A dealer in greenhouse equipment needs a spraying robot for growers of high-wire crops, whose workers now walk every row with a spray gun, in the mist. The robot runs alone on the two heating pipes between the rows, carries its own liquid and battery, and sprays the crop on both sides, or on one side only in end rows. Between rows one operator walks it along a concrete path, steers it by hand and lines it up with the next pipes.

The dealer's mechanics maintain it, so wearing parts should come from trade stock. The air is warm and wet, and the liquids attack steel. The tank must be easy to empty and rinse.

The maker is a sheet-metal and welding shop with a small machine shop. Tooling for the whole product may cost €30,000, and its pickling bath takes pieces up to 2 m long.

| Subject | Target or limit |
|---|---|
| Volume | 100 a year |
| Works cost | €15,000 at most |
| Liquid carried | 300 L |
| Spraying | 15 bar, 20 L/min or more over both sides |
| Crop height covered | 0.9 to 2.8 m |
| Pipes, lying on the floor | 45 or 51 mm diameter, centres 470–480 or 500–510 mm |
| Travel speed, pipes and path | 100 m/min or more |
| Length, width, height | 2,400, 1,000, 3,600 mm at most |
| Empty mass | 620 kg |
| Supply | 24 V, 8 h a charge at a mean 960 W |
| Operator's hands | 800 to 1,050 mm high, pushing or pulling 300 N |
| Contact at either end | stops the drive at 200 N or less |
| Electrics | IP54; battery ventilation to IEC 62485-3 |

---

**Two heights of floor**

The robot must roll on pipes whose tops lie 45 or 51 mm above the concrete, and also on the concrete itself. I plan for about 1,010 kg with a full tank, or 9.9 kN.

My first thought is one solid axle with both tyres and rail rollers. For the roller treads to hang only 30 mm above the path, a 120 mm roller needs a 180 mm tyre, which then runs at one and a half times the rail speed. With tyres 770 mm apart, a quarter turn also makes their paths differ by 770 × π/2 = 1.2 m, and a solid axle would drag one of them. A drive motor for each tyre, apart from the rail drive, solves both, but spends money I want to keep.

So one gearmotor drives two axles by chain. It gives 300 rpm and 29 N m. A 19:19 chain turns the 120 mm rail rollers at 300 × π × 0.12 = 113 m/min. A 14:29 chain turns a bought differential with 250 mm tyres, at about 114 m/min. The treads stand 30 mm above the concrete, so a 51 mm pipe lifts the tyres 21 mm clear and a 45 mm pipe 15 mm. Two self-centring castors at the handle end let the operator steer by pushing sideways.

On the rail the rated pull is 29 / 0.06 = 480 N. Climbing a 1 in 20 lead-in with a full tank takes an estimated 27 N m, still to be tested. On the path the second chain gives 29 × 29/14 = 60 N m, against an estimated 56 to start. The motor's 78 N m peak makes it 162 N m; that chain then pulls 2.7 kN, far below the 17.8 at which an 08B breaks.

Two free pressure rollers near the idle axle spread the weight on the pipes and leave the driven axle at least two fifths of it. If they carry nothing, the driven axle takes an estimated 5.3 kN. That is 2.65 kN a roller, 98 mm inside its bearing, or 260 N m; the rated chain pull brings it to about 310. On a 40 mm seat this is 49 MPa, or 99 with a notch factor of 2 at the keyway, against an endurance of 172 for C45. Entering a row, with the castors still on the path, the axle takes about 9.9 × 0.94/1.54 = 6.0 kN, which makes it 110. The bearings are stock 30 mm flange units; on this axle each then sees at most about 3.6 kN at the rated pull.

For the frame I compare welded tube with laser-cut plate. Tube needs a plate added and lined up for each bearing. A 5 mm S235 side member gets its axle slots, bearing bolt holes and windows in one cut. The slots are open below, so a finished axle lifts in from underneath.

**Three hundred litres above a battery**

Eight hours at 960 W is 7.7 kWh. Twelve 2 V, 400 Ah lead cells hold 9.6 kWh, so they are drained by 80 %. They weigh 12 × 22.9 = 275 kg. Lithium cells at about 120 Wh/kg would weigh 80 kg and bring the robot within its mass, but they cost more. The cost aim decides for lead. The cells stand in a well 65 mm above the path, where their weight helps to steady the tall mast.

The tank lies on a stainless tray over the battery. If it stopped at the tray's end, its floor of about 0.48 m² would need 0.62 m of liquid. I let it step up and run on over the pump, which lowers the surface by 180 mm. A trough leads from the tank's floor past the tray to a sump. At 100 a year, rotational moulding in HDPE needs one mould, still to be quoted; a welded tank would need long tight seams on every piece.

Cabinet and handle go to the near end, pump and mast to the far end. That keeps the operator away from the nozzles.

**A wall of leaves**

Seven nozzles a side stand 395 mm apart, from 790 to 3,160 mm. Their 80° fans meet 395 / (2 tan 40°) = 235 mm from the tips. The leaves begin at the robot's flank, at least 370 mm away. Five a side over the same height would meet only at 353 mm, and ten such nozzles would give 17.5 L/min, short of the 20 asked.

Fourteen nozzles at 1.75 L/min take 24.5 L/min, and the tank's agitator 5, so a 30 L/min diaphragm pump suffices. Its hydraulic power at 15 bar is 750 W; the motor gives 1.1 kW.

Each side has its own 25 × 2 mm square pipe in 304, with its own hand valve and solenoid valve. At 15 bar the flat wall, 21 mm wide inside, bends to about 83 MPa; 304 yields at about 210. The pipes are 2,580 mm long and don't fit the bath. Splitting them would add joints under pressure, so I put a threaded plug at each end and pump the pickling liquor through. The 2,875 mm mast doesn't fit either; its welds and the pipes' outer ones need pickling paste. The same plugs serve to flush them.

The mast is a 50 × 2 mm stainless tube, bolted to a folded stand at two heights. A branch that pulls its top with 100 N gives about 37 MPa at the upper lug.

**Pushed, stopped and mended**

The handle loops are 33.7 × 2 mm tube, with a thumb throttle beside each grip. A 300 N push at the grip puts 88 N m on the tube where it enters the post, at most 59 MPa. At the post's foot it is 300 × 0.612 = 184 N m, about 1 kN in each of the harder-pulled M10 bolts.

Each bumper slides 30 mm on two stainless rods against two springs, and a cone on each rod works a normally closed switch. The lift is complete after 10 mm, when the springs together push with about 163 N.

Power cables run along the right side member, signals along the left, and the handle's wires inside its post. Hoses run in the open at the mast end. Drives and control board sit in a gasketed cabinet, entered from below through glands.

Assembly starts with the coated weldments. Then come pressure rollers, gearmotor, axles, chains, wheels and castors, then handle, cabinet and pump, with the mast bolted on as a unit, and then the bumpers. The battery is hoisted in before tray and tank close the top. Hand holes in the box sides reach the poles, the fuse and the cell plugs with the tank in place; hoisting out the battery, or the plate that carries the drives, means taking off tank and tray.

**Against the brief**

- **Volume:** suits 100 a year; the main moulds are for the tank and the corner pads.
- **Cost and tooling:** not costed; quotes are needed. Lead cells, one drive motor, stock bearings and chains, and laser-cut plate serve the aim.
- **Liquid:** met, 300 L with 57 mm of headroom.
- **Spraying:** met on the ratings, 24.5 L/min at 15 bar; hose losses are to be tested.
- **Crop height:** met, 790 to 3,160 mm, and up to 21 mm higher on the pipes.
- **Pipes:** met along the row for both diameters and both ranges of centres, by moving a 15 mm ring beside each roller; missed at the row's end unless the pipe ends are sunk, as below. At the widest centres the flanges clear a 51 mm pipe by about 1 mm.
- **Speed:** met, 113 m/min on the pipes and 114 on the path.
- **Size:** met, 2,120 × 893 × 3,223 mm, and 3,244 high on 51 mm pipe.
- **Mass:** missed, about 710 kg by estimate. The lead battery is the price of the cost aim. Lithium cells would bring it to about 710 − 275 + 80 = 515 kg; they would steady the mast less, so tipping with a full tank has to be checked. I have to price them and ask the buyer whether mass or cost gives way.
- **Supply:** met at a mean of 960 W. Spraying draws 75 A, or 1.8 kW, so the real mean is to be tested.
- **Handle:** met, 932 mm high, and it carries 300 N at 59 MPa, against S235's 235.
- **Contact:** 163 N by calculation; friction is to be tested.
- **IP54:** to be tested.
- **Ventilation:** about 400 cm² each way by estimate, against 370 asked if the charger ends at 20 A; to be measured.
- **Emptying:** by gravity through the sump, a three-way valve and a capped coupling; a 224 mm opening serves for rinsing. What stays behind is to be measured.
- **Trade stock:** met for bearings, chains, tyres and nozzles; missed for the rail and pressure rollers, which need a stock part or the buyer's consent to the maker's spares.
- **Corrosion:** the aluminium pump and the painted frame are to be tested in the liquids.

Three more points are open. Without a wheel lift, the robot can't climb a full-height pipe end. The grower must sink each rail end until its top is 20 to 30 mm above the path, rising at 1 in 20 at most, and that climb uses nearly all the rated torque. Will the buyer accept that work in every row? If not, tyres and castors need a lift, whose cost and mass are to be worked out.

On wet pipe the driven axle holds about 0.16 × 3.96 kN = 630 N. From full speed the robot then needs 1,800 J / 630 N = 2.9 m to stop. The bumper stroke is enough only from about 0.12 m/s, to which the robot must slow before each row end. The far sensor sees the pipe's end only 165 mm ahead of the rollers, so slowing by the encoder's count has to be worked out, slip included. Nobody may be in the row while it runs. In the row a safety scanner at each end must stop it for a person farther off than its stopping distance, to be measured on wet pipe, plus the distance run while it reacts; this adds to the works cost and has to be tested in spray mist. On the path the operator walks in the near scanner's view, so there letting go of the sprung thumb throttles must stop it instead.

The tank has no overflow, so filling has to be watched. A float switch at 300 L must close a solenoid valve in the fill line. Their wiring has to be worked out: the spray loom's socket on the control board has one free pin for the two signals, and its gland has no free hole.

The model below still lacks these points:

- **Scanners, float switch and fill valve:** no release without them.
- **Lithium cells, wheel lift and stock rollers:** release waits for the buyer's answer on each.

design.py (build123d, millimetres) builds the pieces and their assembly, and ends with product, the parts list, where each made piece names the folder of its shop programs. Part 1 of 5:

FILE: design.py
"""Greenhouse pipe-rail spray robot with a 300 L tank. It travels along y, handle at -y and mast at +y, and stands on its floor wheels."""
import functools
import math

from build123d import *


# Chassis
LENGTH, WIDTH = 2120, 893
DECK_X, DECK_Y, DECK_Z, DECK_T = 425, 1014, 320, 3
UNDER = DECK_Z - DECK_T
SKIRT_Z, SKIRT_R, CORNER_R = 208, 6, 50
RECESS_X, RECESS_Y = 148, (-990, -755)
PAD_T, PAD_REACH, PAD_RIBS, PAD_PITCH = 6, (162, 60), 5, 18  # reach from the corner at the foot and at the top
FRAME_T, SIDE_X, FRAME_Z, END_X, END_Z = 5, 310, 65, 410, 140
END_Y, FRONT_Y, CROSS_Y, KEEL_Z = 945, -745, (-383, 252, 760), 75  # cross members
SEAT_X, SEAT_Y, SEAT_Z, PLATE_T = 150, (-1000, -732), 302, 8  # the plate under the handle
WELL_X, WELL_T, WELL_WINDOW, WELL_WINDOW_PITCH = 212, 4, (240, 140), 290
END_WINDOW, WEB_WINDOW = (100, (170, 265)), (130, 80)  # lightening holes: half width and heights, and size
WAY_X, WAY_Z, WAY_D, FRONT_WAYS = 262, 280, 54, [(x, 258) for x in (-172, 150, 228)]  # cable ways
BRIDGE_W, BRIDGE_H, BRIDGE_T = 44, 24, 2  # weld-on bridges for cable ties
GROMMET_D, WIDE_GROMMET, DECK_GROMMETS = 32, 50, ((160, -406), (228, 430), (-215, 400))
NUMBER_PLATE, NUMBER_T, NUMBER_Z, HATCH_Y, HATCH_W, HATCH_PITCH = (113, 56), 1, 271, -815, 116, 164
DECK_PLUGS, DECK_PLUG_D = [(x, 170) for x in (-374, 374)], 14  # they close the holes that the chassis hangs by for coating

# Box and tray
BOX_X, BOX_Y, BOX_T, BOX_LEG = 258, (-750, 300), 3, 40
TRAY_X, TRAY_Y, TRAY_Z, TRAY_T, TRAY_SKIRT = 277, (-760, 312), 538, 2, 32
BOX_H = TRAY_Z - TRAY_T - DECK_Z
PARTITION_Y = -433
DOOR_Y, DOOR_Z, DOOR_OPENING, DOOR_R, DOOR_SIZE, DOOR_PITCH, DOOR_T = -572, 415, (200, 116), 10, (256, 172), (119, 77), 2
DOOR_HOLES = [(u * DOOR_PITCH[0], v * DOOR_PITCH[1]) for u in (-1, 0, 1) for v in (-1, 0, 1) if u or v]
DOOR_SEAL_W, DOOR_SEAL_T, DOOR_GAP = 12, 6, 4  # the foam lies inside the screws, whose spacers stop it at a third of squeeze
TRAY_BOLT_Y, TRAY_BOLT_Z = (-690, -410, 277), 519
BEARER, BEARER_Y = (50, 20, 2), (PARTITION_Y + 2 * BOX_T, BOX_Y[1] - 2 * BOX_T)  # runs between the two rows of cells
SEAL_W, SEAL_T, SEAL_SET = 15, 5, 3.5
BAY_Z, BAY_OPENING, BAY_PITCH, BAY_COVER, BAY_COVER_T, BAY_CORNER = 442, (268, 154), 298, (616, 178), 1.5, 5  # two hand holes a side lead to the cells' poles and the fuse
BAY_HOLES = [(u * BAY_PITCH, v) for u in (-1, 0, 1) for v in (-70, 48)]
# With the roof's notches and the gap round the crate the louvres give 400 cm2 in and as much out; IEC 62485-3 asks 370 at 20 A of gassing
LOUVRE, LOUVRE_PITCH, LOUVRE_ROWS, LOUVRE_LOW = (256, 16, 10), 20, 7, -66
LOUVRES = [(side * BAY_PITCH / 2, LOUVRE_LOW + k * LOUVRE_PITCH) for k in range(LOUVRE_ROWS) for side in (-1, 1)]
VENT, VENT_PITCH, ROOF_VENT_X, ROOF_VENTS = (70, 10), 20, 135, 10
HANGER, HANGER_WIRE, HANGER_AT = (50, 16), 5, (-722, 420)  # length and height; y and z on the box's right side
SADDLE_X, SADDLE_Y, SADDLE_W = 250, 540, 80  # carries the tank's far end
GASKET_SET = 1.7  # the post's 2 mm gasket as squeezed
KEEPER_H, KEEPER_REACH = 58, (128, 84)
FAR_KEEPER_REACH = (76, 68)

# Tank: 300 L stand at z 984, under 57 of closed headroom; its floor runs off through a trough into a sump, and the level switch warns at 5 L
TANK_X, TANK_Y, TANK_TOP, TANK_R, TANK_WALL = 271, (-700, 770), 1048, 65, 7
BEAD_Z, BEAD_OUT, BEAD_H, BEAD_FLANK = 712, 9, 80, 33
TUB_END, TUB_R, TUB_IN = 250, 20, 4  # the foot is set in to leave play in the tray, and steps up over the pump
GROOVES, GROOVE_DEPTH, GROOVE_FLANK = ((-410, 44), (-150, 110)), 14, 30  # place and floor width
LID_Y, LID_D, FILLER_D, FILLER_DEPTH, OPENING_D, RING_PCD, RING_PILOT, RING_T = 528, 280, 330, 26, 240, 296, 2.7, 6
STRAP_W, STRAP_T = 30, 3  # as stretched over the tank
BOSS_H, LID_THREAD = 22, (260, 8)
SUMP_X, SUMP_Y, TROUGH_W, ROOT_R = 125, 410, 120, 8  # a trough leads over the tray's edge to the sump
SUMP_D, SUMP_SPIGOT, SUMP_BORE, SUMP_DEPTH, SUMP_FALL = 70, 50, 44, 38, 6
OUTLET, FILL = (SUMP_X, SUMP_Y, TRAY_Z), (15, 340, BEAD_Z - BEAD_H / 2)  # G1 ports
AGITATOR, LEVEL = (-110, TUB_END, 586), (SUMP_X, 338, TRAY_Z)  # G1/2 ports
RETURN, BYPASS = [(x, TANK_Y[1], 820) for x in (58, -185)]  # from the relief valve and the pump's safety valve
RISER_TOP = 1028  # the tank is filled with its lid off; the water comes in 44 above the full level, in air that the filler's recess traps under the roof
FILL_Z, FILL_SOCKET, FILL_INSET = 505, (39.5, 43), 15  # the filling line hangs on a socket in the saddle's leg, and a hose joins it to the tank
LARGE_BOSS, SMALL_BOSS = (52, 42), (38, 28)  # flange and spigot of the spin-weld bosses
LARGE_PORTS = ((FILL, (0, 0, -1)),)  # place and way out
SMALL_PORTS = ((AGITATOR, (0, 1, 0)), (LEVEL, (0, 0, -1)), (RETURN, (0, 1, 0)), (BYPASS, (0, 1, 0)))
TANK_PORTS = [(OUTLET, (0, 0, -1), SUMP_SPIGOT)] + [(*p, LARGE_BOSS[1]) for p in LARGE_PORTS] + [(*p, SMALL_BOSS[1]) for p in SMALL_PORTS]

# Bumpers
BAND_Z, BAND_H, BAND_T, BAND_R, BAND_LEG, SHELF_Z, SHELF_T = 145, 60, 5, 60, 220, 198, 4
STROKE, GUIDE_X, GUIDE_Z, ROD_D, ROD_COLLAR = 30, 180, 170, 20, 28
BLOCK, BLOCK_PITCH, SWITCH_AT, CAM_LIFT = (76, 50, 80), 52, 52, 2.5
GUIDE_SLOT, GUIDE_LAND = (26, 20.1), (33, 36)  # a rod swings about the land, so that a hit on a corner skews the bumper onto its switch
SPRING_D, SPRING_WIRE, SPRING_COILS, SPRING_FREE = 36, 3, 8, 128
SPRING_L = LENGTH / 2 - BAND_T - END_Y - FRAME_T

# Handle
POST_X, POST_Y, POST_T = 70, (-986, -890), 3
HEAD_Y, HEAD_Z, HEAD_R = -940, 932, 50
SHOULDER_Z, THROAT, LIP_Z = 842, (-954, 890), 917
FOOT_X, FOOT_Y, FOOT_T = 146, (-988, -876), 10
FOOT_BOLTS = [(x, y) for x in (-48, 48) for y in (-966, -906)]
POST_H, POST_FRAME_T, POST_RIM, COVER_ROWS, COVER_T = LIP_Z - DECK_Z, 6, 22, 5, 3  # the frame that seats the cover's gasket
COVER_SCREWS = [(side * (POST_X - POST_T - POST_RIM / 2), POST_RIM / 2 + k * (POST_H - POST_RIM) / (COVER_ROWS - 1)) for k in range(COVER_ROWS) for side in (-1, 1)]
LOOP_D, LOOP_WALL, LOOP_R, LOOP_START, LOOP_GRIP, LOOP_BEND, LOOP_LEG = 33.7, 2, 76, 104, 58, 135, 285
GUSSET_X, GUSSET_T = (8, 50), 6  # joins the loops inside the post
KNOB_D, KNOB_H, KNOB_GAP, SPINDLE_D, SPINDLE_X, SPINDLE_FLAT, THROTTLE_PITCH = 62, 22, 1, 12, 87, 5, 48
KNOB_SCREW, KNOB_RECESS, POST_WAY, BUSH_D, THROTTLE_L, SPINDLE_HEAD = 10, (57, 3), -918, 16, 20, (16, 3)
SPINDLE_L = SPINDLE_X - POST_X + POST_T + THROTTLE_L
STOP_Z, METER_Z, METER_D, PORT_Z = 827, 698, 52, 774
SCREEN_AT, SCREEN_TILT, SCREEN_PITCH, SCREEN_GLASS = (0, -793, 878), 15, (50, 75), (84, 124)  # the screen lies behind the post's head and looks up at the operator
SHELF_W, SHELF_REACH, SHELF_FOOT, SCREEN_GLAND_Z = 80, 52, 50, 650  # its bracket, and its cable's way into the post

# Running gear: all that lies between the rollers stays above their treads, so that it clears the bend at the rail's end
# The treads stand 30 above the concrete, so 51 pipe that lies on the floor lifts the floor wheels 21 clear, and 45 pipe 15.
# The rail's end lies in a rebate of the path, with its top 20 to 30 above the concrete, and rises from there by 1 in 20 at most.
RAIL_Y, AXLE_Z, AXLE_D, AXLE_BODY, SLOT_W = 650, 90, 30, 36, 46
RAIL_SEAT, RAIL_BAR, SEAT_START, JOURNAL_R = 40, 42, 155, 1  # a rail axle steps down at its seats and again at its bearings; collars locate the rollers
TREAD_D, FLANGE_D, ROLLER_X, ROLLER_W, FLANGE_W = 120, 150, 206, 65, 10
GAUGE_RING = 15  # outside the rollers for pipes on centres of 470 to 480, inside them for 500 to 510
WHEEL_D, WHEEL_W, WHEEL_X, HUB_D, TYRE_GRIP = 250, 50, 360, 190, 0.1  # each hub is turned this much over the measured bore of its tyre's steel band: 2 kN m and 20 kN of hold
DIFFERENTIAL, DIFFERENTIAL_NECK, SIDE_GEAR = (100, 45), (56, 180), (42, 185)  # diameter and reach from the middle of case, necks and hollow shafts
COLLARS, COLLAR_W, NUT_PLATE, NUT_GAP = {AXLE_D: 54, RAIL_SEAT: 60}, 15, (150, 62, 15), 68
BEARING_X, BEARING_PITCH, BEARING_FLANGE, INSERT = SIDE_X + FRAME_T, 117, 14, (2.1, 40.2)  # UCFL206
INNER_X, HANGER_TOP, AXIAL_FLOAT = WELL_X + WELL_T, 200, 3  # the hangers of the half shafts' inner bearings stand in line with the well's walls
KEYS, HUB_KEYWAY, KEY_L, SHORT_KEY_L = {25: (8, 7, 4), 30: (8, 7, 4), 40: (12, 8, 5)}, 3.3, 40, 25  # DIN 6885 width, height and depth for each shaft
RAIL_AXLE_END, FLOOR_AXLE_END = 354, WHEEL_X + WHEEL_W - 1
CHAIN_PITCH, CHAIN_ROLLER, TOOTH_W, SPROCKET_L = 12.7, 8.51, 7.2, 28  # 08B-1
FIRST_CHAIN, SECOND_CHAIN, GEARBOX_RATIO = (19, 19, 50), (14, 29, 46), 10  # from the gearmotor to the rail axle and to the differential: teeth, teeth, links
SPROCKET_X = (SPROCKET_L - ROLLER_X, 2 * SPROCKET_L - ROLLER_X)
MOTOR_Y, MOTOR_Z, MOTOR_X, MOTOR_PITCH, MOTOR_PILOT, MOTOR_SHAFT = 506.7, 225, -120, 76, 70, 25
MOTOR_TAKE_UP, FLOOR_TAKE_UP = (-5, 5), (-14, 6)  # travel in the slots that tension the chains
MOTOR_DROP, MOTOR_DODGE = 48, 24  # the gearmotor comes out downward, then aslant past the bearing hanger
END_WASHER_T, SPACER_D, MOTOR_WAY = 5, 48, 640
RELEASE_AT, RELEASE_LEAN, RELEASE_THROW, RELEASE_SEAT = (205, 493), 14, 12, 64  # the brake's hand release comes up through the deck
FLOOR_Y, FLOOR_Z = 391.5, WHEEL_D / 2  # set by the second chain
PRESS_D, PRESS_W, PRESS_X, PRESS_Z, PIN_D, BALL_BEARING = 100, 82, 222, 80, 20, (27, 42, 12)  # 6004
PRESS_Y = -440  # near the idle axle, so that the driven axle keeps two fifths of the weight or more
PIN_AT, PIN_LOBE = (PRESS_Y, PRESS_Z), 24
PIN_GROOVE, PIN_PLATE, PIN_PLATE_PITCH, PIN_PLATE_AT = (5.5, 14), (56, 22), 32, (PRESS_Y, PRESS_Z + 18.5)
CASTOR_X, CASTOR_Y, CASTOR_H, CASTOR_D, TRAIL, CASTOR_PITCH = 335, -845, 165, 125, 45, (105, 80)
SIDE_WINDOW, WINDOW_Z, GUARD, GUARD_T = (240, 90), 235, (280, 120), 2  # the guard shuts the window at the chains
GUARD_HOLES = ((-130, -40), (130, -40))  # below the deck's skirt
SENSOR_X, SENSOR_Y, SENSOR_Z, SENSOR_BOLT_Z, SENSOR_PITCH = 242, (-550, 815), 70, 115, 22  # the far sensor sees the rail's end 165 ahead of the driven rollers

# Battery: twelve cells 5 PzS 400 to IEC 60254-2
CELL, CELL_PITCH, POLE_PITCH, POLE_H = (198, 101, 402), (198.5, 101.5), 97, 8
CRATE, CRATE_T, BATTERY_Y, CLAMP_REACH = (404, 617, 440), 3, -63, 30
CRATE_SIDE, SOCKET_H, PLUG_H = 340, 45, 66
FILLER_H, WATER_Y, WATER_Z = 26, 270, 350  # float plugs, and the lines that top them up from outside the box
CRATE_Z = FRAME_Z + WELL_T
POLE_Z = CRATE_Z + CRATE_T + CELL[2] + POLE_H
CELL_Y = [BATTERY_Y + (k - 2.5) * CELL_PITCH[1] for k in range(6)]
PLUG_AT, PLUG_CUTOUT, PLUG_PITCH = (210, -885), (28, 58), 80
LEAD_GLANDS = ((172, -912), (172, -872))

# Cabinet
BUTTONS, KEY_SWITCH, ISOLATOR = ((-228, 421), (-228, 346)), (-190, 404), (-102, 401)  # x and z on the box's front
PANEL_X, PANEL_Y, PANEL_Z = (-200, 200), (-728, -490), DECK_Z + PLATE_T
PANEL_SCREWS = ((-185, -712), (185, -712), (-39, -520), (128, -505))
TERMINAL_Z, PLUS_Y, MINUS_Y, PHASE_Y, BAR_W, BAR_T = 388, -628, -592, -535, 20, 3
FUSE, CONTACTOR, TRACTION, INVERTER = (40, -700), (-92, PLUS_Y), (10, -575), (128, -575)
FUSE_FEET, CONTACTOR_FEET, TRACTION_FEET, INVERTER_FEET = (104, 0), (0, 62), (60, 146), (120, 146)  # hole pitches
FUSE_PITCH, STUD_PITCH, PHASE_PITCH, ISOLATOR_DEPTH = 60, 36, 32, 48
LUG_T = 1.5  # room for a cable lug under a terminal screw
RESISTOR, RESISTOR_FEET, RESISTOR_TAG = (-44.5, -652), ((-10.5, -9), (10.5, 9)), (24, 7)  # place; screw holes; reach and height of its tags
BOARD, BOARD_AT, BOARD_PITCH, BOARD_Z = (150, 96, 1.6), (-120, -541), (140, 86), PANEL_Z + 12
PINOUT = {"J1": "+24V GND".split(), "J2": "+24V STOP STOP NEAR MODE SPRAY RAIL +24V +24V - +5V THR_L +5V THR_R GND GND GND GND GND GND GND GO_L GO_R RETURN".split(),
          "J3": "STOP FAR LOOP BRAKE +5V GND ENC_A ENC_B +24V GND RAIL_END -".split(), "J4": "LOOP LOOP +24V +24V +24V GND GND VALVE_L VALVE_R HORN - PRESS FLOW LEVEL".split(),
          "J5": "START CLEAR GND LOOP COIL A B A B GND AHEAD BACK TIPS GND - +24V +24V CHARGE".split(), "J6": "+24V GND A B".split()}
POWER_GLANDS = ((228, -700), (228, -655))
MOTOR_GLANDS = ((TRACTION[0], -460), (INVERTER[0], -460))
SIGNAL_GLANDS = ((-130, -460), (-226, -625), (-226, -470))

# Pump
PUMP_Y, PUMP_BASE, PUMP_BASE_X, PUMP_BASE_T, MOUNT_H, MOUNT_PITCH = 740, (600, 190), 0, 8, 20, (560, 150)
PUMP_Z = DECK_Z + MOUNT_H + PUMP_BASE_T + 90
FLANGE_X, FLANGE_PCD, FLANGE_PILOT, MOTOR_FLANGE = -20, 115, 95, 140  # IEC 90 B34
BELL_L, BELL_D, BELL_T, BELL_ACCESS, PUMP_FLANGE_T, PUMP_PITCH = 100, 170, 14, 14, 10, (84, 124)
MOTOR_FEET = [(FLANGE_X + x, PUMP_Y + y) for x in (56, 156) for y in (-70, 70)]
PUMP_X, PUMP_PORT = FLANGE_X - BELL_L - 65, (100, 75)
BELL_WAIST, BELL_PORT, COUPLING_SCREWS, INLINE_L = 100, 10, (24, 66), 80
SAFETY_OUT, AGITATOR_L, TEE_L, TEE_BRANCH = (30, 0, 28), 22, 46, (-22, 0, 18)

# Mast and manifold
STAND_X, STAND_Y, STAND_T, STAND_LEG, STAND_TOP = 130, 900, 4, 58, 1335
STAND_WINDOWS = ((55, (1080, 1225)), (103, (580, 980)))
PIPE_PORT, MANIFOLD_CHAMFER = 13.5, 4
STAND_FOOT, STAND_BOLT_Y, STAND_PITCH, STAND_SEAT_W = (175, (845, 970)), 892, (310, 56), 60
MAST_W, MAST_WALL, MAST_Z = 50, 2, (345, 3220)
LUG, LUG_Z, LUG_PITCH = (120, 50, 5), (490, 1030), 90
MAST_Y = STAND_Y + STAND_T + LUG[2] + MAST_W / 2
PIPE_W, PIPE_WALL, PIPE_X, CAP_T = 25, 2, 17, 3
PIPE_CAP_T = 12  # each end of a spray pipe has a plug, to drain and flush it
PIPE_Y = [MAST_Y + MAST_W / 2 + PIPE_W * k for k in (1.5, 0.5)]  # the left nozzles' pipe stands behind the right ones'
STATIONS = [790 + 395 * k for k in range(7)]  # the lowest fans pass 140 above the deck's edge
PIPE_Z, FEED_Z, FEED_RISE, NOZZLE_BOSS = (620, 3200), 640, 60, (20, 12)
BOOM_LUG_Z, CROSS_BOLT_Z = (900, 1640, 2015, 2950), 1895
BOOM_LUG_W, BOOM_LUG_T, RIVET_HOLE, RIVET_HEAD = 30, 3, 11, 0.6
MANIFOLD, MANIFOLD_Z, GALLERY_Y, CROSS_Z, GAUGE_Z, TAP_Y = (90, 105, 80), 1270, 860, 1316, 1304, 816
MANIFOLD_BOLTS = [(x, 1288) for x in (-35, 35)]
VALVE_X, VALVE_DROP, UNION_L, SPRAY_VALVE_L, FILTER_L, GAUGE_D, SOUNDER_Z, NOZZLE_BALL = 79, 40, 52, 76, 150, 80, 1177, 19
RELIEF_OUT, ELBOW_H, FLANK_Y = (RETURN[0], 78), 45, 936
G14, G38, G12, G1 = (13.157, 1.337), (16.662, 1.337), (20.955, 1.814), (33.249, 2.309)  # ISO 228 pipe threads: major diameter, pitch

SLIP = 0.02  # what comes off a shaft for a sliding fit
CLEAR = {3: 3.4, 4: 4.5, 5: 5.5, 6: 6.6, 8: 9, 10: 11, 14: 15}
UP = (Align.CENTER, Align.CENTER, Align.MIN)
CUT = Mode.SUBTRACT
SIDES = (-1, 1)
X, Y, Z = Vector(1, 0, 0), Vector(0, 1, 0), Vector(0, 0, 1)


def facing(origin, axis, x_dir=None):
    """The place of a piece whose own z points along axis."""
    axis = Vector(axis).normalized()
    across = Vector(x_dir) if x_dir else Y if abs(axis.X) > 0.9 else X
    return Plane(origin, across - axis * across.dot(axis), axis).location


def grid(centre, pitch):
    """The corners of a hole pattern."""
    return sorted({(centre[0] + i * pitch[0] / 2, centre[1] + j * pitch[1] / 2) for i in SIDES for j in SIDES})


def circle_of(d, count, start=0):
    return [(d / 2 * math.cos(a), d / 2 * math.sin(a)) for a in (math.radians(start + 360 * k / count) for k in range(count))]


def block(xs, ys, zs, mode=Mode.ADD):
    with Locations((sum(xs) / 2, sum(ys) / 2, sum(zs) / 2)):
        Box(abs(xs[1] - xs[0]), abs(ys[1] - ys[0]), abs(zs[1] - zs[0]), mode=mode)


def boss(d, length, start=(0, 0, 0), axis=Z, mode=Mode.ADD):
    with Locations(facing(start, axis)):
        Cylinder(d / 2, length, align=UP, mode=mode)


def bore(d, length, start=(0, 0, 0), axis=Z):
    boss(d, length, start, axis, CUT)


def drilled(d, depth, start, axis):
    """A blind hole with the drill's point."""
    bore(d, depth, start, axis)
    with Locations(facing(Vector(start) + Vector(axis) * depth, axis)):
        Cone(d / 2, 0, 0.3 * d, align=UP, mode=CUT)


def tapped(d, depth, drill, drill_depth, start, axis):
    bore(d, depth, start, axis)
    drilled(drill, drill_depth, start, axis)


def hexagon(flats, length, start=(0, 0, 0), axis=Z, mode=Mode.ADD):
    with BuildSketch(Plane(facing(start, axis))) as outline:
        RegularPolygon(flats / 2, 6, major_radius=False)
    extrude(outline.sketch, length, mode=mode)


def outline(*corners, plane=Plane.XY):
    """A face through corners (u, v) or (u, v, fillet radius)."""
    with BuildSketch(plane) as face:
        with BuildLine():
            Polyline(*[c[:2] for c in corners], close=True)
        make_face()
        for u, v, radius in (c for c in corners if len(c) == 3):
            fillet(face.vertices().sort_by_distance((u, v, 0))[0], radius)
    return face.sketch


def turned(*corners, mode=Mode.ADD):
    """Revolves the half section (r, z) about z."""
    revolve(outline(*corners, plane=Plane.XZ), Axis.Z, mode=mode)


def folded(points, thick, radius, plane=Plane.XY):
    """The section of a bent sheet that lies to the left of the points; radius is the inside one."""
    points = [Vector(p) for p in points]
    ways = [(b - a).normalized() for a, b in zip(points, points[1:])]
    near, far = [], []
    for p, a, b in zip(points, ways[:1] + ways, ways + ways[-1:]):
        q, turn = p + Z.cross(a + b) * (thick / (1 + a.dot(b))), a.cross(b).Z
        radii = [()] * 2 if abs(turn) < 1e-9 else [(radius + thick,), (radius,)][::1 if turn > 0 else -1]
        near.append((p.X, p.Y, *radii[0]))
        far.append((q.X, q.Y, *radii[1]))
    return outline(*near, *far[::-1], plane=plane)


def rounded(half, ys, radius, z=0):
    with BuildSketch(Plane.XY.offset(z)) as face:
        with Locations((0, sum(ys) / 2)):
            RectangleRounded(2 * half, ys[1] - ys[0], radius)
    return face.sketch


def pierce(d, places, plane=Plane.XY, reach=30):
    """Round holes through what lies within reach of the plane."""
    with BuildSketch(plane) as holes:
        with Locations(*places):
            Circle(d / 2)
    extrude(holes.sketch, reach, both=True, mode=CUT)


def slope_legs(reach, height, depth):
    """Slants both ends of a corner piece whose legs run along +x and +y."""
    for plane in (Plane.XZ, Plane.YZ):
        extrude(outline((reach[0], 0), (reach[0] + 20, 0), (reach[0] + 20, height), (reach[1], height), plane=plane), depth, both=True, mode=CUT)


# ---- Deck, box and tray ----

def make_deck():
    bend, low = SKIRT_R + DECK_T, SKIRT_Z - DECK_Z
    with BuildPart() as deck:
        extrude(rounded(DECK_X, (-DECK_Y, DECK_Y), CORNER_R - 4), -DECK_T)
        for half, other, plane in ((DECK_X, DECK_Y, Plane.XZ), (DECK_Y, DECK_X, Plane.YZ)):
            with BuildSketch(plane):  # the bends and their reliefs
                with Locations((-half, 0), (half, 0)):
                    Rectangle(2 * (bend + 2), 4 * DECK_T)
            extrude(amount=other - CORNER_R + DECK_T, both=True, mode=CUT)
            extrude(folded([(half, low), (half, 0), (-half, 0), (-half, low)], DECK_T, SKIRT_R, plane), other - CORNER_R, both=True)
        with BuildSketch():
            add(rounded(RECESS_X, RECESS_Y, 2))
            add(rounded(WELL_X - 2, (CROSS_Y[0] + FRAME_T, CROSS_Y[1]), 3))
            with Locations(PLUG_AT):
                RectangleRounded(*PLUG_CUTOUT, 2)
        extrude(amount=-DECK_T, mode=CUT)
        pierce(CLEAR[10], grid((0, STAND_BOLT_Y), STAND_PITCH))
        pierce(CLEAR[8], grid((PUMP_BASE_X, PUMP_Y), MOUNT_PITCH) + grid((0, BATTERY_Y), (0, CRATE[1] + 2 * CLAMP_REACH)))
        pierce(CLEAR[6], PANEL_SCREWS)
        pierce(CLEAR[5], grid(PLUG_AT, (0, PLUG_PITCH)))
        pierce(20.3, LEAD_GLANDS + POWER_GLANDS)
        pierce(25.3, MOTOR_GLANDS + SIGNAL_GLANDS)
        pierce(GROMMET_D, DECK_GROMMETS)
        pierce(WIDE_GROMMET, [RELEASE_AT])
        pierce(DECK_PLUG_D, DECK_PLUGS)
        pierce(WHEEL_D + 16, [(FLOOR_Y, FLOOR_Z - DECK_Z)], Plane.YZ, DECK_X)  # the floor wheels come off through these arches
    return deck.part


def make_deck_corner():
    with BuildPart() as corner:
        with BuildSketch():
            with Locations((CORNER_R, CORNER_R)):
                Circle(CORNER_R)
                Circle(CORNER_R - DECK_T, mode=CUT)
            Rectangle(CORNER_R, CORNER_R, align=Align.MIN, mode=Mode.INTERSECT)
        extrude(amount=UNDER - SKIRT_Z)
    return corner.part


def pad_band(proud, thick, z=0):
    far = PAD_REACH[0] + 5
    return folded([(-proud, far), (-proud, -proud), (far, -proud)], thick, CORNER_R + proud - thick, Plane.XY.offset(z))


def make_corner_pad():
    height = UNDER - SKIRT_Z
    with BuildPart() as pad:
        extrude(pad_band(PAD_T - 2, PAD_T - 2), height, Z)
        for k in range(PAD_RIBS + 1):
            extrude(pad_band(PAD_T, 3, 3 + k * PAD_PITCH), 12, Z)
        foot, top = [reach / math.sqrt(2) for reach in PAD_REACH]  # the ends lie along the mould's pull
        extrude(outline((-foot, 0), (foot, 0), (top, height), (-top, height), plane=Plane((0, 0, 0), Y - X, X + Y)), PAD_REACH[0], both=True, mode=Mode.INTERSECT)
    return pad.part


def box_end():
    extrude(folded([(-BOX_X, BOX_LEG), (-BOX_X, 0), (BOX_X, 0), (BOX_X, BOX_LEG)], BOX_T, BOX_T), BOX_H, Z)


def make_box_front():
    with BuildPart() as front:
        box_end()
        pierce(22.3, [(x, z - DECK_Z) for x, z in (*BUTTONS, KEY_SWITCH, ISOLATOR)], Plane.XZ, 5)
    return front.part


def make_box_back():
    with BuildPart() as back:
        box_end()
        with BuildSketch(Plane.XZ):  # notches right under the tray, so that no gas gathers there; the tank's overhang roofs them
            with Locations(*grid((0, BOX_H), (2 * ROOF_VENT_X, 0))), GridLocations(VENT_PITCH, 0, ROOF_VENTS, 1):
                SlotOverall(*VENT, rotation=90)
        extrude(amount=5, both=True, mode=CUT)
        pierce(GROMMET_D, grid((0, WATER_Z - DECK_Z), (CELL_PITCH[0], 0)), Plane.XZ, 5)
    return back.part


def make_box_side():
    bay = (BATTERY_Y - DOOR_Y, BAY_Z - DOOR_Z)
    with BuildPart() as side:
        with BuildSketch():
            with Locations((sum(BOX_Y) / 2 - DOOR_Y, DECK_Z + BOX_H / 2 - DOOR_Z)):
                Rectangle(BOX_Y[1] - BOX_Y[0] - 2 * BOX_LEG, BOX_H)
            RectangleRounded(*DOOR_OPENING, DOOR_R, mode=CUT)
            with Locations(*grid(bay, (BAY_PITCH, 0))):
                RectangleRounded(*BAY_OPENING, 15, mode=CUT)
        extrude(amount=BOX_T)
        pierce(6.4, DOOR_HOLES + [(bay[0] + u, bay[1] + v) for u, v in BAY_HOLES])
    return side.part


def make_door():
    with BuildPart() as door:
        with BuildSketch():
            RectangleRounded(*DOOR_SIZE, 12)
        extrude(amount=DOOR_T)
        pierce(CLEAR[5], DOOR_HOLES)
    return door.part


def make_door_gasket():
    with BuildPart() as gasket:
        with BuildSketch():
            RectangleRounded(*[size + 2 * DOOR_SEAL_W for size in DOOR_OPENING], DOOR_R + DOOR_SEAL_W)
            RectangleRounded(*DOOR_OPENING, DOOR_R, mode=CUT)
        extrude(amount=DOOR_SEAL_T)
    return gasket.part


def louvre_hood():
    length, width, height = LOUVRE
    with BuildPart() as hood:
        extrude(outline((-width / 2, 0), (width / 2, 0), (-width / 2, height), plane=Plane.YZ), length / 2, both=True)
        extrude(outline((-length / 2, 0), (length / 2, 0), (length / 2 - height, height), (height - length / 2, height), plane=Plane.XZ), width, both=True, mode=Mode.INTERSECT)
    return hood.part


def make_battery_cover():
    """Its louvres open downward, and its top edge goes up behind the tray's skirt"""
    hood = louvre_hood()
    with BuildPart() as cover:
        Box(*BAY_COVER, BAY_COVER_T, align=UP)
        chamfer(cover.edges().filter_by(Axis.Z), BAY_CORNER)
        pierce(CLEAR[5], BAY_HOLES)
        for z, mode in ((BAY_COVER_T, Mode.ADD), (0, CUT)):
            with Locations(*[(u, v, z) for u, v in LOUVRES]):
                add(hood, mode=mode)
    return cover.part


def make_tray():
    (near, far), gap = TRAY_Y, 2 * TRAY_T + 1
    with BuildPart() as tray:  # the far edge has no skirt, so that the battery's gas leaves along the roof
        extrude(folded([(TRAY_X, -TRAY_SKIRT), (TRAY_X, 0), (-TRAY_X, 0), (-TRAY_X, -TRAY_SKIRT)], TRAY_T, TRAY_T, Plane.XZ.offset(-far)), far - near - gap, -Y)
        extrude(folded([(far, 0), (near, 0), (near, -TRAY_SKIRT)], TRAY_T, TRAY_T, Plane.YZ), TRAY_X - gap, both=True)
        pierce(CLEAR[8], [(y, TRAY_BOLT_Z - TRAY_Z) for y in TRAY_BOLT_Y], Plane.YZ, TRAY_X)
    return tray.part


def keeper(reach):
    far = reach[0] + 5
    with BuildPart() as corner:
        extrude(folded([(0, far), (0, 0), (far, 0)], TRAY_T, TANK_R), KEEPER_H, Z)
        slope_legs(reach, KEEPER_H, 2 * TRAY_T)
    return corner.part


def make_tray_corner():
    return keeper(KEEPER_REACH)


def make_far_tray_corner():
    return keeper(FAR_KEEPER_REACH)


# ---- Tank ----

@functools.cache
def tank_body(inset):
    """The tank's outside, or what lies inset within it; its floor is z = 0."""
    r, top, bead = TANK_R - inset, TANK_TOP - TRAY_Z, BEAD_Z - TRAY_Z
    x, z, (y0, y1) = TANK_X - TANK_R, top - TANK_R, TANK_Y
    lean = inset * math.tan(math.atan2(GROOVE_DEPTH, GROOVE_FLANK) / 2)
    ridge = []
    for y, width in GROOVES:
        floor, lip = width / 2 + lean, width / 2 + lean + GROOVE_FLANK
        ridge += [(y - lip, r, 30 - inset), (y - floor, r - GROOVE_DEPTH, 15 + inset), (y + floor, r - GROOVE_DEPTH, 15 + inset), (y + lip, r, 30 - inset)]
    with BuildSketch(Plane.YZ) as skyline:
        add(outline((y0 + TANK_R, 0), (y0 + TANK_R, r), *ridge, (y1 - TANK_R, r), (y1 - TANK_R, 0)))
        with Locations((y0 + TANK_R, 0), (y1 - TANK_R, 0)):
            Circle(r)
        Rectangle(4 * y1, 2 * r, align=(Align.CENTER, Align.MAX), mode=CUT)
    with BuildPart() as body:
        block((-x, x), (y0 + inset, y1 - inset), (bead, z))
        extrude(Pos(0, 0, z) * skyline.sketch, x, both=True)
        for side in SIDES:
            revolve(Pos(side * x, 0, z) * skyline.sketch, Axis((side * x, 0, z), Y * side), 90)
            extrude(Pos(side * x, 0, z) * Rot(0, 90 * side, 0) * skyline.sketch, z - bead, -Z)
        out = BEAD_OUT - TUB_R + (TUB_R - inset) / math.cos(math.radians(BEAD_FLANK))
        with BuildPart() as belt:
            for reach in (BEAD_H / 2 + 10, inset - BEAD_H / 2):
                extrude(Plane((0, sum(TANK_Y) / 2, bead), X, Z * reach) * rounded(TANK_X + out, [side * ((y1 - y0) / 2 + out) for side in SIDES], TANK_R + out), abs(reach), taper=BEAD_FLANK)
            fillet(belt.edges().filter_by(Plane.XY).filter_by_position(Axis.Z, 0, bead + 1), TUB_R - inset)
        flank, near, far, corner, half = TANK_X - TUB_IN - inset, y0 + TUB_IN + inset, TUB_END - inset, r - TUB_IN, TROUGH_W / 2 - inset
        trough = [(SUMP_X + half, far, 2 * ROOT_R + inset), (SUMP_X + half, SUMP_Y + half, half - 10), (SUMP_X - half, SUMP_Y + half, half - 10), (SUMP_X - half, far, 2 * ROOT_R + inset)]
        with BuildPart() as tub:
            extrude(outline((-flank, near, corner), (flank, near, corner), (flank, far, corner), *trough, (-flank, far, corner), plane=Plane.XY.offset(inset)), bead - inset, Z)
            fillet(tub.edges().group_by(Axis.Z)[0], TUB_R - inset)
        for root, radius in (((-SUMP_X, far, bead - BEAD_H / 2 + inset), ROOT_R), ((0, y1 - inset, bead + BEAD_H / 4), 16)):
            fillet(min(body.edges(), key=lambda e: (e.center() - root).length), radius + inset)
        with BuildPart(mode=CUT) as filler:
            boss(FILLER_D + 2 * inset, 60, (0, LID_Y, top - FILLER_DEPTH - inset))
            fillet(filler.edges().group_by(Axis.Z)[0], 10 + inset)
        fillet(body.edges().filter_by(GeomType.CIRCLE).filter_by(lambda e: abs(e.radius - FILLER_D / 2 - inset) < 0.1).group_by(Axis.Z)[-1], 11 - inset)
    return body.part


def make_tank():
    with BuildPart() as tank:
        add(tank_body(0))
        add(tank_body(TANK_WALL), mode=CUT)
        seat = Plane((0, LID_Y, TANK_TOP - TRAY_Z - FILLER_DEPTH))
        pierce(OPENING_D, [(0, 0)], seat)
        pierce(RING_PILOT, circle_of(RING_PCD, 6), seat)
        for at, out, d in TANK_PORTS:
            bore(d, 3 * TANK_WALL, Vector(at) + out - Z * TRAY_Z, -Vector(out))
    return tank.part


def make_lid_ring():
    with BuildPart() as ring:
        turned((112, 0), (154, 0), (154, RING_T), (LID_THREAD[0] / 2, RING_T), (LID_THREAD[0] / 2, 40), (112, 40))
        pierce(4, circle_of(RING_PCD, 6))
    return ring.part


def make_lid():
    r = LID_D / 2
    with BuildPart() as lid:
        turned((LID_THREAD[0] / 2, 10), (r - 4, 10), (r - 5, 64, 4), (42, 70), (40, 112, 6), (0, 114), (0, 109), (35, 108), (36, 65), (122, 60), (122, 40), (LID_THREAD[0] / 2, 40))
        with Locations((0, 0, 12)), PolarLocations(r - 4, 12, 15):  # grip ribs
            Box(10, 12, 52, align=UP)
        with Locations((0, 0, 68)), PolarLocations(41, 12, 15):  # ribs of the breather's cap
            Box(6, 5, 36, align=UP)
        bore(5, 100, (-50, 0, 90), X)
    return lid.part


def make_tank_strap():
    x, top, skirt = TANK_X - GROOVE_DEPTH, TANK_TOP - GROOVE_DEPTH - TRAY_Z, TRAY_BOLT_Z - TRAY_Z

    def edge(out):
        half = [(TRAY_X + out, skirt - 13), (TRAY_X + out, 0), (TANK_X + BEAD_OUT + out, BEAD_Z - TRAY_Z - 10), (TANK_X + BEAD_OUT + out, BEAD_Z - TRAY_Z + 10), (x + out, top - TANK_R), (x + out, top + out, TANK_R - GROOVE_DEPTH + out)]
        return half + [(-c[0], *c[1:]) for c in half[::-1]]
    with BuildPart() as strap:
        extrude(outline(*edge(0), *edge(STRAP_T)[::-1], plane=Plane.XZ), STRAP_W / 2, both=True)
        pierce(CLEAR[8], [(0, skirt)], Plane.YZ, 2 * TRAY_X)
    return strap.part


# ---- Bumpers: the band's face is y = 0 ----

def make_bumper_band():
    with BuildPart() as band:
        extrude(folded([(-WIDTH / 2, BAND_LEG), (-WIDTH / 2, 0), (WIDTH / 2, 0), (WIDTH / 2, BAND_LEG)], BAND_T, BAND_R - BAND_T), BAND_H, Z)
    return band.part


def make_bumper_shelf():
    x, r = WIDTH / 2 - BAND_T, BAND_R - BAND_T
    with BuildPart() as shelf:
        extrude(outline((-x, BAND_LEG), (-x, BAND_T, r), (x, BAND_T, r), (x, BAND_LEG), (x - 20, BAND_LEG), (x - 20, 65, 20), (20 - x, 65, 20), (20 - x, BAND_LEG)), SHELF_T, Z)
    return shelf.part


# ---- Handle: drawn from the side, about the throttle's axis ----

FACE, BACK, SOLE = POST_Y[0] - HEAD_Y, POST_Y[1] - HEAD_Y, DECK_Z - HEAD_Z
NECK = [(FACE, SOLE), (FACE, SHOULDER_Z - HEAD_Z), (THROAT[0] - HEAD_Y, THROAT[1] - HEAD_Z), (POST_T - HEAD_R, LIP_Z - HEAD_Z)]
SLOPE = (Vector(0, *NECK[2]) - Vector(0, *NECK[1])).normalized()
SPRAY_AT = Vector(0, *NECK[1]) + SLOPE * 19
LOOP_END = Vector(LOOP_START + LOOP_GRIP, -LOOP_R) + Vector(0, LOOP_R).rotate(Axis.Z, -LOOP_BEND)
LOOP_WAY = X.rotate(Axis.Z, -LOOP_BEND)
LOOP_ENTRY = LOOP_END.Y + (POST_X - POST_T / 2 - LOOP_END.X) * LOOP_WAY.Y / LOOP_WAY.X


def post_side(screw_angle):
    with BuildSketch() as side:
        add(outline(NECK[0], (*NECK[1], 2 * POST_T), (*NECK[2], POST_T), NECK[3], (-HEAD_R, NECK[3][1]), (-HEAD_R, 0), (BACK, 0), (BACK, SOLE)))
        with BuildLine():
            Line((-HEAD_R, 0), (HEAD_R, 0))
            CenterArc((0, 0), HEAD_R, 0, 180)
        make_face()
        Circle(BUSH_D / 2, mode=CUT)
        with Locations((0, STOP_Z - HEAD_Z)):
            Circle(22.3 / 2, mode=CUT)
        with Locations((0, LOOP_ENTRY)):
            SlotOverall(52, LOOP_D + 0.3, rotation=90, mode=CUT)
    extrude(side.sketch, POST_T, Z)
    pierce(CLEAR[4], circle_of(THROTTLE_PITCH, 2, screw_angle))


def make_left_post_side():
    with BuildPart() as side:
        post_side(45)
    return side.part


def make_right_post_side():
    with BuildPart() as side:
        post_side(-45)
        pierce(22.3, [(0, PORT_Z - HEAD_Z)])
    return side.part


def make_post_front():
    with BuildPart() as front:
        extrude(folded(NECK[::-1], POST_T, POST_T, Plane.YZ), POST_X - POST_T, both=True)
        bore(METER_D + 0.3, POST_T, (0, FACE, METER_Z - HEAD_Z), Y)
        bore(19.2, POST_T, SPRAY_AT, SLOPE.cross(X))
    return front.part


def make_post_hood():
    with BuildPart() as hood:
        with BuildSketch(Plane.YZ):
            with Locations((0, -HEAD_R)):
                SlotCenterToCenter(2 * HEAD_R, 2 * HEAD_R, rotation=90)
                SlotCenterToCenter(2 * HEAD_R, 2 * (HEAD_R - POST_T), rotation=90, mode=CUT)
            with Locations((0, LIP_Z - HEAD_Z)):
                Rectangle(4 * HEAD_R, 4 * HEAD_R, align=(Align.CENTER, Align.MAX), mode=CUT)
        extrude(amount=POST_X - POST_T, both=True)
    return hood.part


def post_back(margin, thick, hole, window=True):
    half = POST_X - POST_T
    with BuildPart() as back:
        extrude(rounded(half - margin, (margin, POST_H - margin), 1 + 3 * margin), thick)
        if window:
            extrude(rounded(half - POST_RIM, (POST_RIM, POST_H - POST_RIM), 8), thick, mode=CUT)
        pierce(hole, COVER_SCREWS)
    return back.part


def make_post_frame():
    return post_back(0, POST_FRAME_T, 5)


def make_post_gasket():
    return post_back(1, DOOR_T, CLEAR[5])


def make_post_cover():
    with BuildPart() as cover:
        add(post_back(1, COVER_T, CLEAR[5], window=False))
        pierce(16.3, [(0, SCREEN_GLAND_Z - DECK_Z)])
    return cover.part


SCREEN = Pos(SCREEN_AT) * Rot(SCREEN_TILT, 0, 0)


def make_screen_bracket():
    back, tip = POST_Y[1] + GASKET_SET + COVER_T, (SCREEN * Pos(0, SHELF_REACH)).position
    knee = SCREEN_AT[2] + (back - SCREEN_AT[1]) * math.tan(math.radians(SCREEN_TILT))
    with BuildPart() as bracket:
        extrude(folded([(tip.Y, tip.Z), (back, knee), (back, knee - SHELF_FOOT)], SHELF_T, SHELF_T, Plane.YZ), SHELF_W / 2, both=True)
        pierce(CLEAR[5], grid((0, 0), SCREEN_PITCH), Plane(SCREEN))
        pierce(22.3, [(0, 0)], Plane(SCREEN))
    return bracket.part


def make_post_foot():
    with BuildPart() as foot:
        extrude(rounded(FOOT_X, [y - HEAD_Y for y in FOOT_Y], 4), FOOT_T)
        pierce(10, [(x, y - HEAD_Y) for x, y in FOOT_BOLTS])
        pierce(GROMMET_D + 14, [(0, POST_WAY - HEAD_Y)])
    return foot.part


def make_handle_loop():
    with BuildPart() as loop:
        with BuildLine(Plane.XZ):
            Line((LOOP_START, 0), (LOOP_START + LOOP_GRIP, 0))
            RadiusArc((LOOP_START + LOOP_GRIP, 0), (LOOP_END.X, LOOP_END.Y), LOOP_R)
            Line((LOOP_END.X, LOOP_END.Y), tuple(LOOP_END + LOOP_WAY * LOOP_LEG)[:2])
        with BuildSketch(Plane.YZ.offset(LOOP_START)):
            Circle(LOOP_D / 2)
            Circle(LOOP_D / 2 - LOOP_WALL, mode=CUT)
        sweep()
    return loop.part


def make_loop_gusset():
    crotch = LOOP_END.Y - LOOP_END.X + LOOP_D / math.sqrt(2)
    with BuildPart() as gusset:
        extrude(outline(*[(side * x, crotch + x) for side in SIDES for x in GUSSET_X[::side]], plane=Plane.XZ), GUSSET_T / 2, both=True)
    return gusset.part


def make_loop_plug():
    grip = LOOP_D / 2 - LOOP_WALL + 0.25
    with BuildPart() as plug:
        turned((0, 6), (LOOP_D / 2, 6, 2), (LOOP_D / 2, 0), (grip, 0), (grip, -11), (13.5, -13), (12, -13), (12, 0), (0, 0))
    return plug.part


def make_throttle_knob():
    with BuildPart() as knob:
        turned((0, 0), (KNOB_D / 2, 0), (KNOB_D / 2, KNOB_H, 16), (0, KNOB_H))
        bore(*KNOB_RECESS)
        bore(SPINDLE_D, SPINDLE_X - POST_X - KNOB_GAP)
        bore(5, KNOB_D, (0, 0, KNOB_SCREW), X)
    return knob.part


def make_hatch():
    with BuildPart() as hatch:
        extrude(rounded(FOOT_X, (-HATCH_W / 2, HATCH_W / 2), 4), DECK_T)
        pierce(CLEAR[8], grid((0, 0), (HATCH_PITCH, 0)))
    return hatch.part


def make_number_plate():
    with BuildPart() as plate:
        with BuildSketch():
            RectangleRounded(*NUMBER_PLATE, 4)
        extrude(amount=NUMBER_T)
    return plate.part


# ---- Mast ----

def make_stand():
    base = DECK_Z + FOOT_T
    with BuildPart() as stand:
        extrude(folded([(-STAND_X, STAND_LEG), (-STAND_X, 0), (STAND_X, 0), (STAND_X, STAND_LEG)], STAND_T, STAND_T), STAND_TOP - base, Z)
        for half, zs in STAND_WINDOWS:
            extrude(Plane.XZ * rounded(half, [z - base for z in zs], 15), 2 * STAND_T, both=True, mode=CUT)
        pierce(CLEAR[10], [(side * LUG_PITCH / 2, z - base) for z in LUG_Z for side in SIDES], Plane.XZ, STAND_T)
        pierce(CLEAR[8], [(x, z - base) for x, z in MANIFOLD_BOLTS], Plane.XZ, STAND_T)
        pierce(22.3, [(FLANK_Y - STAND_Y, SOUNDER_Z - base)], Plane.YZ.offset(-STAND_X), STAND_T)
    return stand.part


def square_tube(width, wall, length):
    with BuildSketch() as section:
        RectangleRounded(width, width, wall + 1)
        RectangleRounded(width - 2 * wall, width - 2 * wall, 1, mode=CUT)
    extrude(section.sketch, length)


# Size, place and way in of each hole in the mast and in a spray pipe
MAST_HOLES = [(RIVET_HOLE, (-MAST_W / 2, 0, z - MAST_Z[0]), X) for z in (*BOOM_LUG_Z, CROSS_BOLT_Z)] + [(CLEAR[8], (MAST_W / 2, 0, CROSS_BOLT_Z - MAST_Z[0]), -X)]
PIPE_HOLES = [(PIPE_PORT, (PIPE_W / 2, 0, z - PIPE_Z[0]), -X) for z in (FEED_Z, *STATIONS)]


def drilled_tube(width, wall, span, holes):
    with BuildPart() as tube:
        square_tube(width, wall, span[1] - span[0])
        for d, start, way in holes:
            bore(d, 2 * wall, start, way)
    return tube.part


def make_mast():
    return drilled_tube(MAST_W, MAST_WALL, MAST_Z, MAST_HOLES)


def make_spray_pipe():
    return drilled_tube(PIPE_W, PIPE_WALL, PIPE_Z, PIPE_HOLES)

def make_boom_lug():
    flank, back = -MAST_W / 2 - RIVET_HEAD, MAST_W / 2 + 6
    with BuildPart() as lug:
        extrude(folded([(flank, -BOOM_LUG_W / 2), (flank, back), (PIPE_X - PIPE_W / 2, back)], BOOM_LUG_T, BOOM_LUG_T), BOOM_LUG_W / 2, both=True)
        bore(CLEAR[8], MAST_W, axis=-X)
    return lug.part


# Thread, its depth, drill, its depth, mouth and way in; the upright gallery is the manifold's z axis
MANIFOLD_BACK = STAND_Y - GALLERY_Y
MANIFOLD_HOLES = [
    *[(G12, 15, 19, 19, (side * MANIFOLD[0] / 2, 0, CROSS_Z - MANIFOLD_Z), X * -side) for side in SIDES],
    (G12, 15, 19, 19, (0, 0, 0), Z), (G12, 15, 19, 19, (0, 0, MANIFOLD[2]), -Z),
    (G14, 13, 11.8, 16, (0, MANIFOLD_BACK - MANIFOLD[1], GAUGE_Z - MANIFOLD_Z), Y), (G12, 15, 19, 19, (0, TAP_Y - GALLERY_Y, 0), Z),
    (None, 0, 14, 70, (0, 0, 0), Z), (None, 0, 12, 80, (-MANIFOLD[0] / 2, 0, CROSS_Z - MANIFOLD_Z), X),
    (None, 0, 8, 60, (0, MANIFOLD_BACK - MANIFOLD[1], GAUGE_Z - MANIFOLD_Z), Y), (None, 0, 7, GAUGE_Z - MANIFOLD_Z, (0, TAP_Y - GALLERY_Y, 0), Z),
    *[((8, 1.25), 18, 6.8, 22, (x, MANIFOLD_BACK, z - MANIFOLD_Z), -Y) for x, z in MANIFOLD_BOLTS]]


def make_manifold():
    with BuildPart() as manifold:
        block((-MANIFOLD[0] / 2, MANIFOLD[0] / 2), (MANIFOLD_BACK - MANIFOLD[1], MANIFOLD_BACK), (0, MANIFOLD[2]))
        chamfer(manifold.edges().group_by(Axis.Z)[-1], MANIFOLD_CHAMFER)
        for thread, depth, drill, drill_depth, mouth, way in MANIFOLD_HOLES:
            drilled(drill, drill_depth, mouth, way)
            if thread:
                bore(thread[0], depth, mouth, way)
    return manifold.part


# ---- Frame ----

PIN_BOLTS, GUARD_BOLTS = grid(PIN_PLATE_AT, (PIN_PLATE_PITCH, 0)), [(MOTOR_Y + y, WINDOW_Z + z) for y, z in GUARD_HOLES]
SENSOR_BOLTS = [p for y in SENSOR_Y for p in grid((y, SENSOR_BOLT_Z), (SENSOR_PITCH, 0))]


def axle_slots(y, z, take_up=(0, 0)):
    """Cuts the sketch for a flange bearing; its axle is lifted in from below."""
    middle, travel = y + sum(take_up) / 2, take_up[1] - take_up[0]
    with Locations((middle, z / 2)):
        RectangleRounded(SLOT_W + travel, z + SLOT_W, 20, mode=CUT)
    with Locations(*grid((middle, z), (BEARING_PITCH, 0))):
        SlotCenterToCenter(travel, CLEAR[14], mode=CUT) if travel else Circle(CLEAR[14] / 2, mode=CUT)


def make_side_member():
    lobe = [(PRESS_Y - 2 * PIN_LOBE, FRAME_Z, 20), (PRESS_Y - PIN_LOBE, PRESS_Z - PIN_LOBE, 20), (PRESS_Y + PIN_LOBE, PRESS_Z - PIN_LOBE, 20), (PRESS_Y + 2 * PIN_LOBE, FRAME_Z, 20)]
    with BuildPart() as member:
        with BuildSketch():
            add(outline((FRONT_Y + FRAME_T, END_Z), (FRONT_Y + 20, FRAME_Z, 5), *lobe, (800, FRAME_Z, 30), (END_Y, END_Z), (END_Y, UNDER), (FRONT_Y + FRAME_T, UNDER)))
            for side in SIDES:
                axle_slots(side * RAIL_Y, AXLE_Z)
            axle_slots(FLOOR_Y, FLOOR_Z, FLOOR_TAKE_UP)
            with Locations(*[(y, WINDOW_Z) for y in (-560, -215, 90, MOTOR_Y)]):
                RectangleRounded(*SIDE_WINDOW, 15, mode=CUT)
        extrude(amount=FRAME_T)
        pierce(PIN_D + 0.25, [PIN_AT])
        pierce(5, PIN_BOLTS + GUARD_BOLTS)
        pierce(CLEAR[6], SENSOR_BOLTS)
    return member.part


def make_bearing_hanger():
    root, tip, brow = CROSS_Y[1] + FRAME_T, FLOOR_Y + FLOOR_TAKE_UP[1] + BEARING_PITCH / 2 + 18, FLOOR_Z + 8
    with BuildPart() as hanger:
        with BuildSketch():
            add(outline((root, KEEL_Z), (tip, KEEL_Z, 25), (tip, brow, 15), (tip + brow - HANGER_TOP, HANGER_TOP, 20), (root, HANGER_TOP)))
            axle_slots(FLOOR_Y, FLOOR_Z, FLOOR_TAKE_UP)
        extrude(amount=FRAME_T)
    return hanger.part


def make_nut_plate():
    (length, height, thick), top = NUT_PLATE, 18
    with BuildPart() as plate:
        with BuildSketch():
            add(rounded(length / 2, (top - height, top), 12))
            with Locations((0, NUT_GAP / 2)):
                SlotCenterToCenter(NUT_GAP, NUT_GAP, rotation=90, mode=CUT)
        extrude(amount=thick)
        pierce(14, grid((0, 0), (BEARING_PITCH, 0)))
    return plate.part


def make_pin_hanger():
    tip, low = PRESS_Y - PIN_LOBE, PRESS_Z - PIN_LOBE
    with BuildPart() as hanger:
        extrude(outline((CROSS_Y[0], KEEL_Z), (CROSS_Y[0], HANGER_TOP), (tip, PRESS_Z + PIN_D, 15), (tip, low, 15), (PRESS_Y + PIN_LOBE, low, 15)), FRAME_T, Z)
        pierce(PIN_D + 0.25, [PIN_AT])
    return hanger.part


def wide_member(seat):
    block((-END_X, END_X), (END_Z, UNDER), (0, FRAME_T))
    extrude(rounded(*END_WINDOW, 20), FRAME_T, mode=CUT)
    if seat:
        block((-SEAT_X - 0.2, SEAT_X + 0.2), (SEAT_Z, UNDER), (0, FRAME_T), CUT)


def guide_holes():
    pierce(ROD_D + 4, grid((0, GUIDE_Z), (2 * GUIDE_X, 0)))
    pierce(CLEAR[8], [p for side in SIDES for p in grid((side * GUIDE_X, GUIDE_Z), (BLOCK_PITCH, 0))])


def make_nose_member():
    with BuildPart() as member:
        wide_member(seat=True)
        guide_holes()
    return member.part


def make_tail_member():
    with BuildPart() as member:
        wide_member(seat=False)
        guide_holes()
    return member.part


def make_front_member():
    with BuildPart() as member:
        wide_member(seat=True)
        pierce(WAY_D, FRONT_WAYS)
    return member.part


def make_cross_member():
    with BuildPart() as member:
        block((-SIDE_X, SIDE_X), (KEEL_Z, UNDER), (0, FRAME_T))
        extrude(rounded(100, (120, 275), 20), FRAME_T, mode=CUT)
        pierce(WAY_D, grid((0, WAY_Z), (2 * WAY_X, 0)))
    return member.part


def make_battery_well():
    x, top = WELL_X + WELL_T, UNDER - FRAME_Z
    with BuildPart() as well:
        extrude(folded([(-x, top), (-x, 0), (x, 0), (x, top)], WELL_T, WELL_T, Plane.XZ), (CROSS_Y[1] - CROSS_Y[0] - FRAME_T) / 2, both=True)
        pierce(30, grid((0, 0), (300, 480)), reach=WELL_T)  # drains
        with BuildSketch(Plane.YZ), Locations(*grid((0, top / 2), (WELL_WINDOW_PITCH, 0))):  # air comes in beside the crate
            RectangleRounded(*WELL_WINDOW, 20)
        extrude(amount=x, both=True, mode=CUT)
    return well.part


def make_motor_plate():
    travel, half = MOTOR_TAKE_UP[1] - MOTOR_TAKE_UP[0], MOTOR_SHAFT / 2 + 5
    knee = half * math.tan(math.pi / 8) - MOTOR_DROP
    with BuildPart() as plate:
        with BuildSketch():
            add(outline(*[(y - MOTOR_Y, z - MOTOR_Z) for y, z in ((CROSS_Y[1] + FRAME_T, UNDER), (CROSS_Y[1] + FRAME_T, 250), (425, 155), (590, 155), (CROSS_Y[2], 250), (CROSS_Y[2], UNDER))]))
            add(outline((-half, 0), (-half, knee - 40), (half + 40, knee - 40), (half, knee), (half, 0)), mode=CUT)  # the shaft comes up through here
            with Locations((sum(MOTOR_TAKE_UP) / 2, 0)):
                SlotCenterToCenter(travel, MOTOR_PILOT + 0.6, mode=CUT)
                with GridLocations(MOTOR_PITCH, MOTOR_PITCH, 2, 2):
                    SlotCenterToCenter(travel, CLEAR[8], mode=CUT)
        extrude(amount=PLATE_T)
        pierce(GROMMET_D, [(MOTOR_WAY - MOTOR_Y, WAY_Z - MOTOR_Z)])
    return plate.part


def make_handle_seat():
    with BuildPart() as seat:
        extrude(rounded(SEAT_X, SEAT_Y, 4), PLATE_T)
        extrude(rounded(60, (HATCH_Y - 38, HATCH_Y + 38), 12), PLATE_T, mode=CUT)
        pierce(CLEAR[10], FOOT_BOLTS)
        pierce(GROMMET_D, [(0, POST_WAY)])
        pierce(8, grid((0, HATCH_Y), (HATCH_PITCH, 0)))
    return seat.part
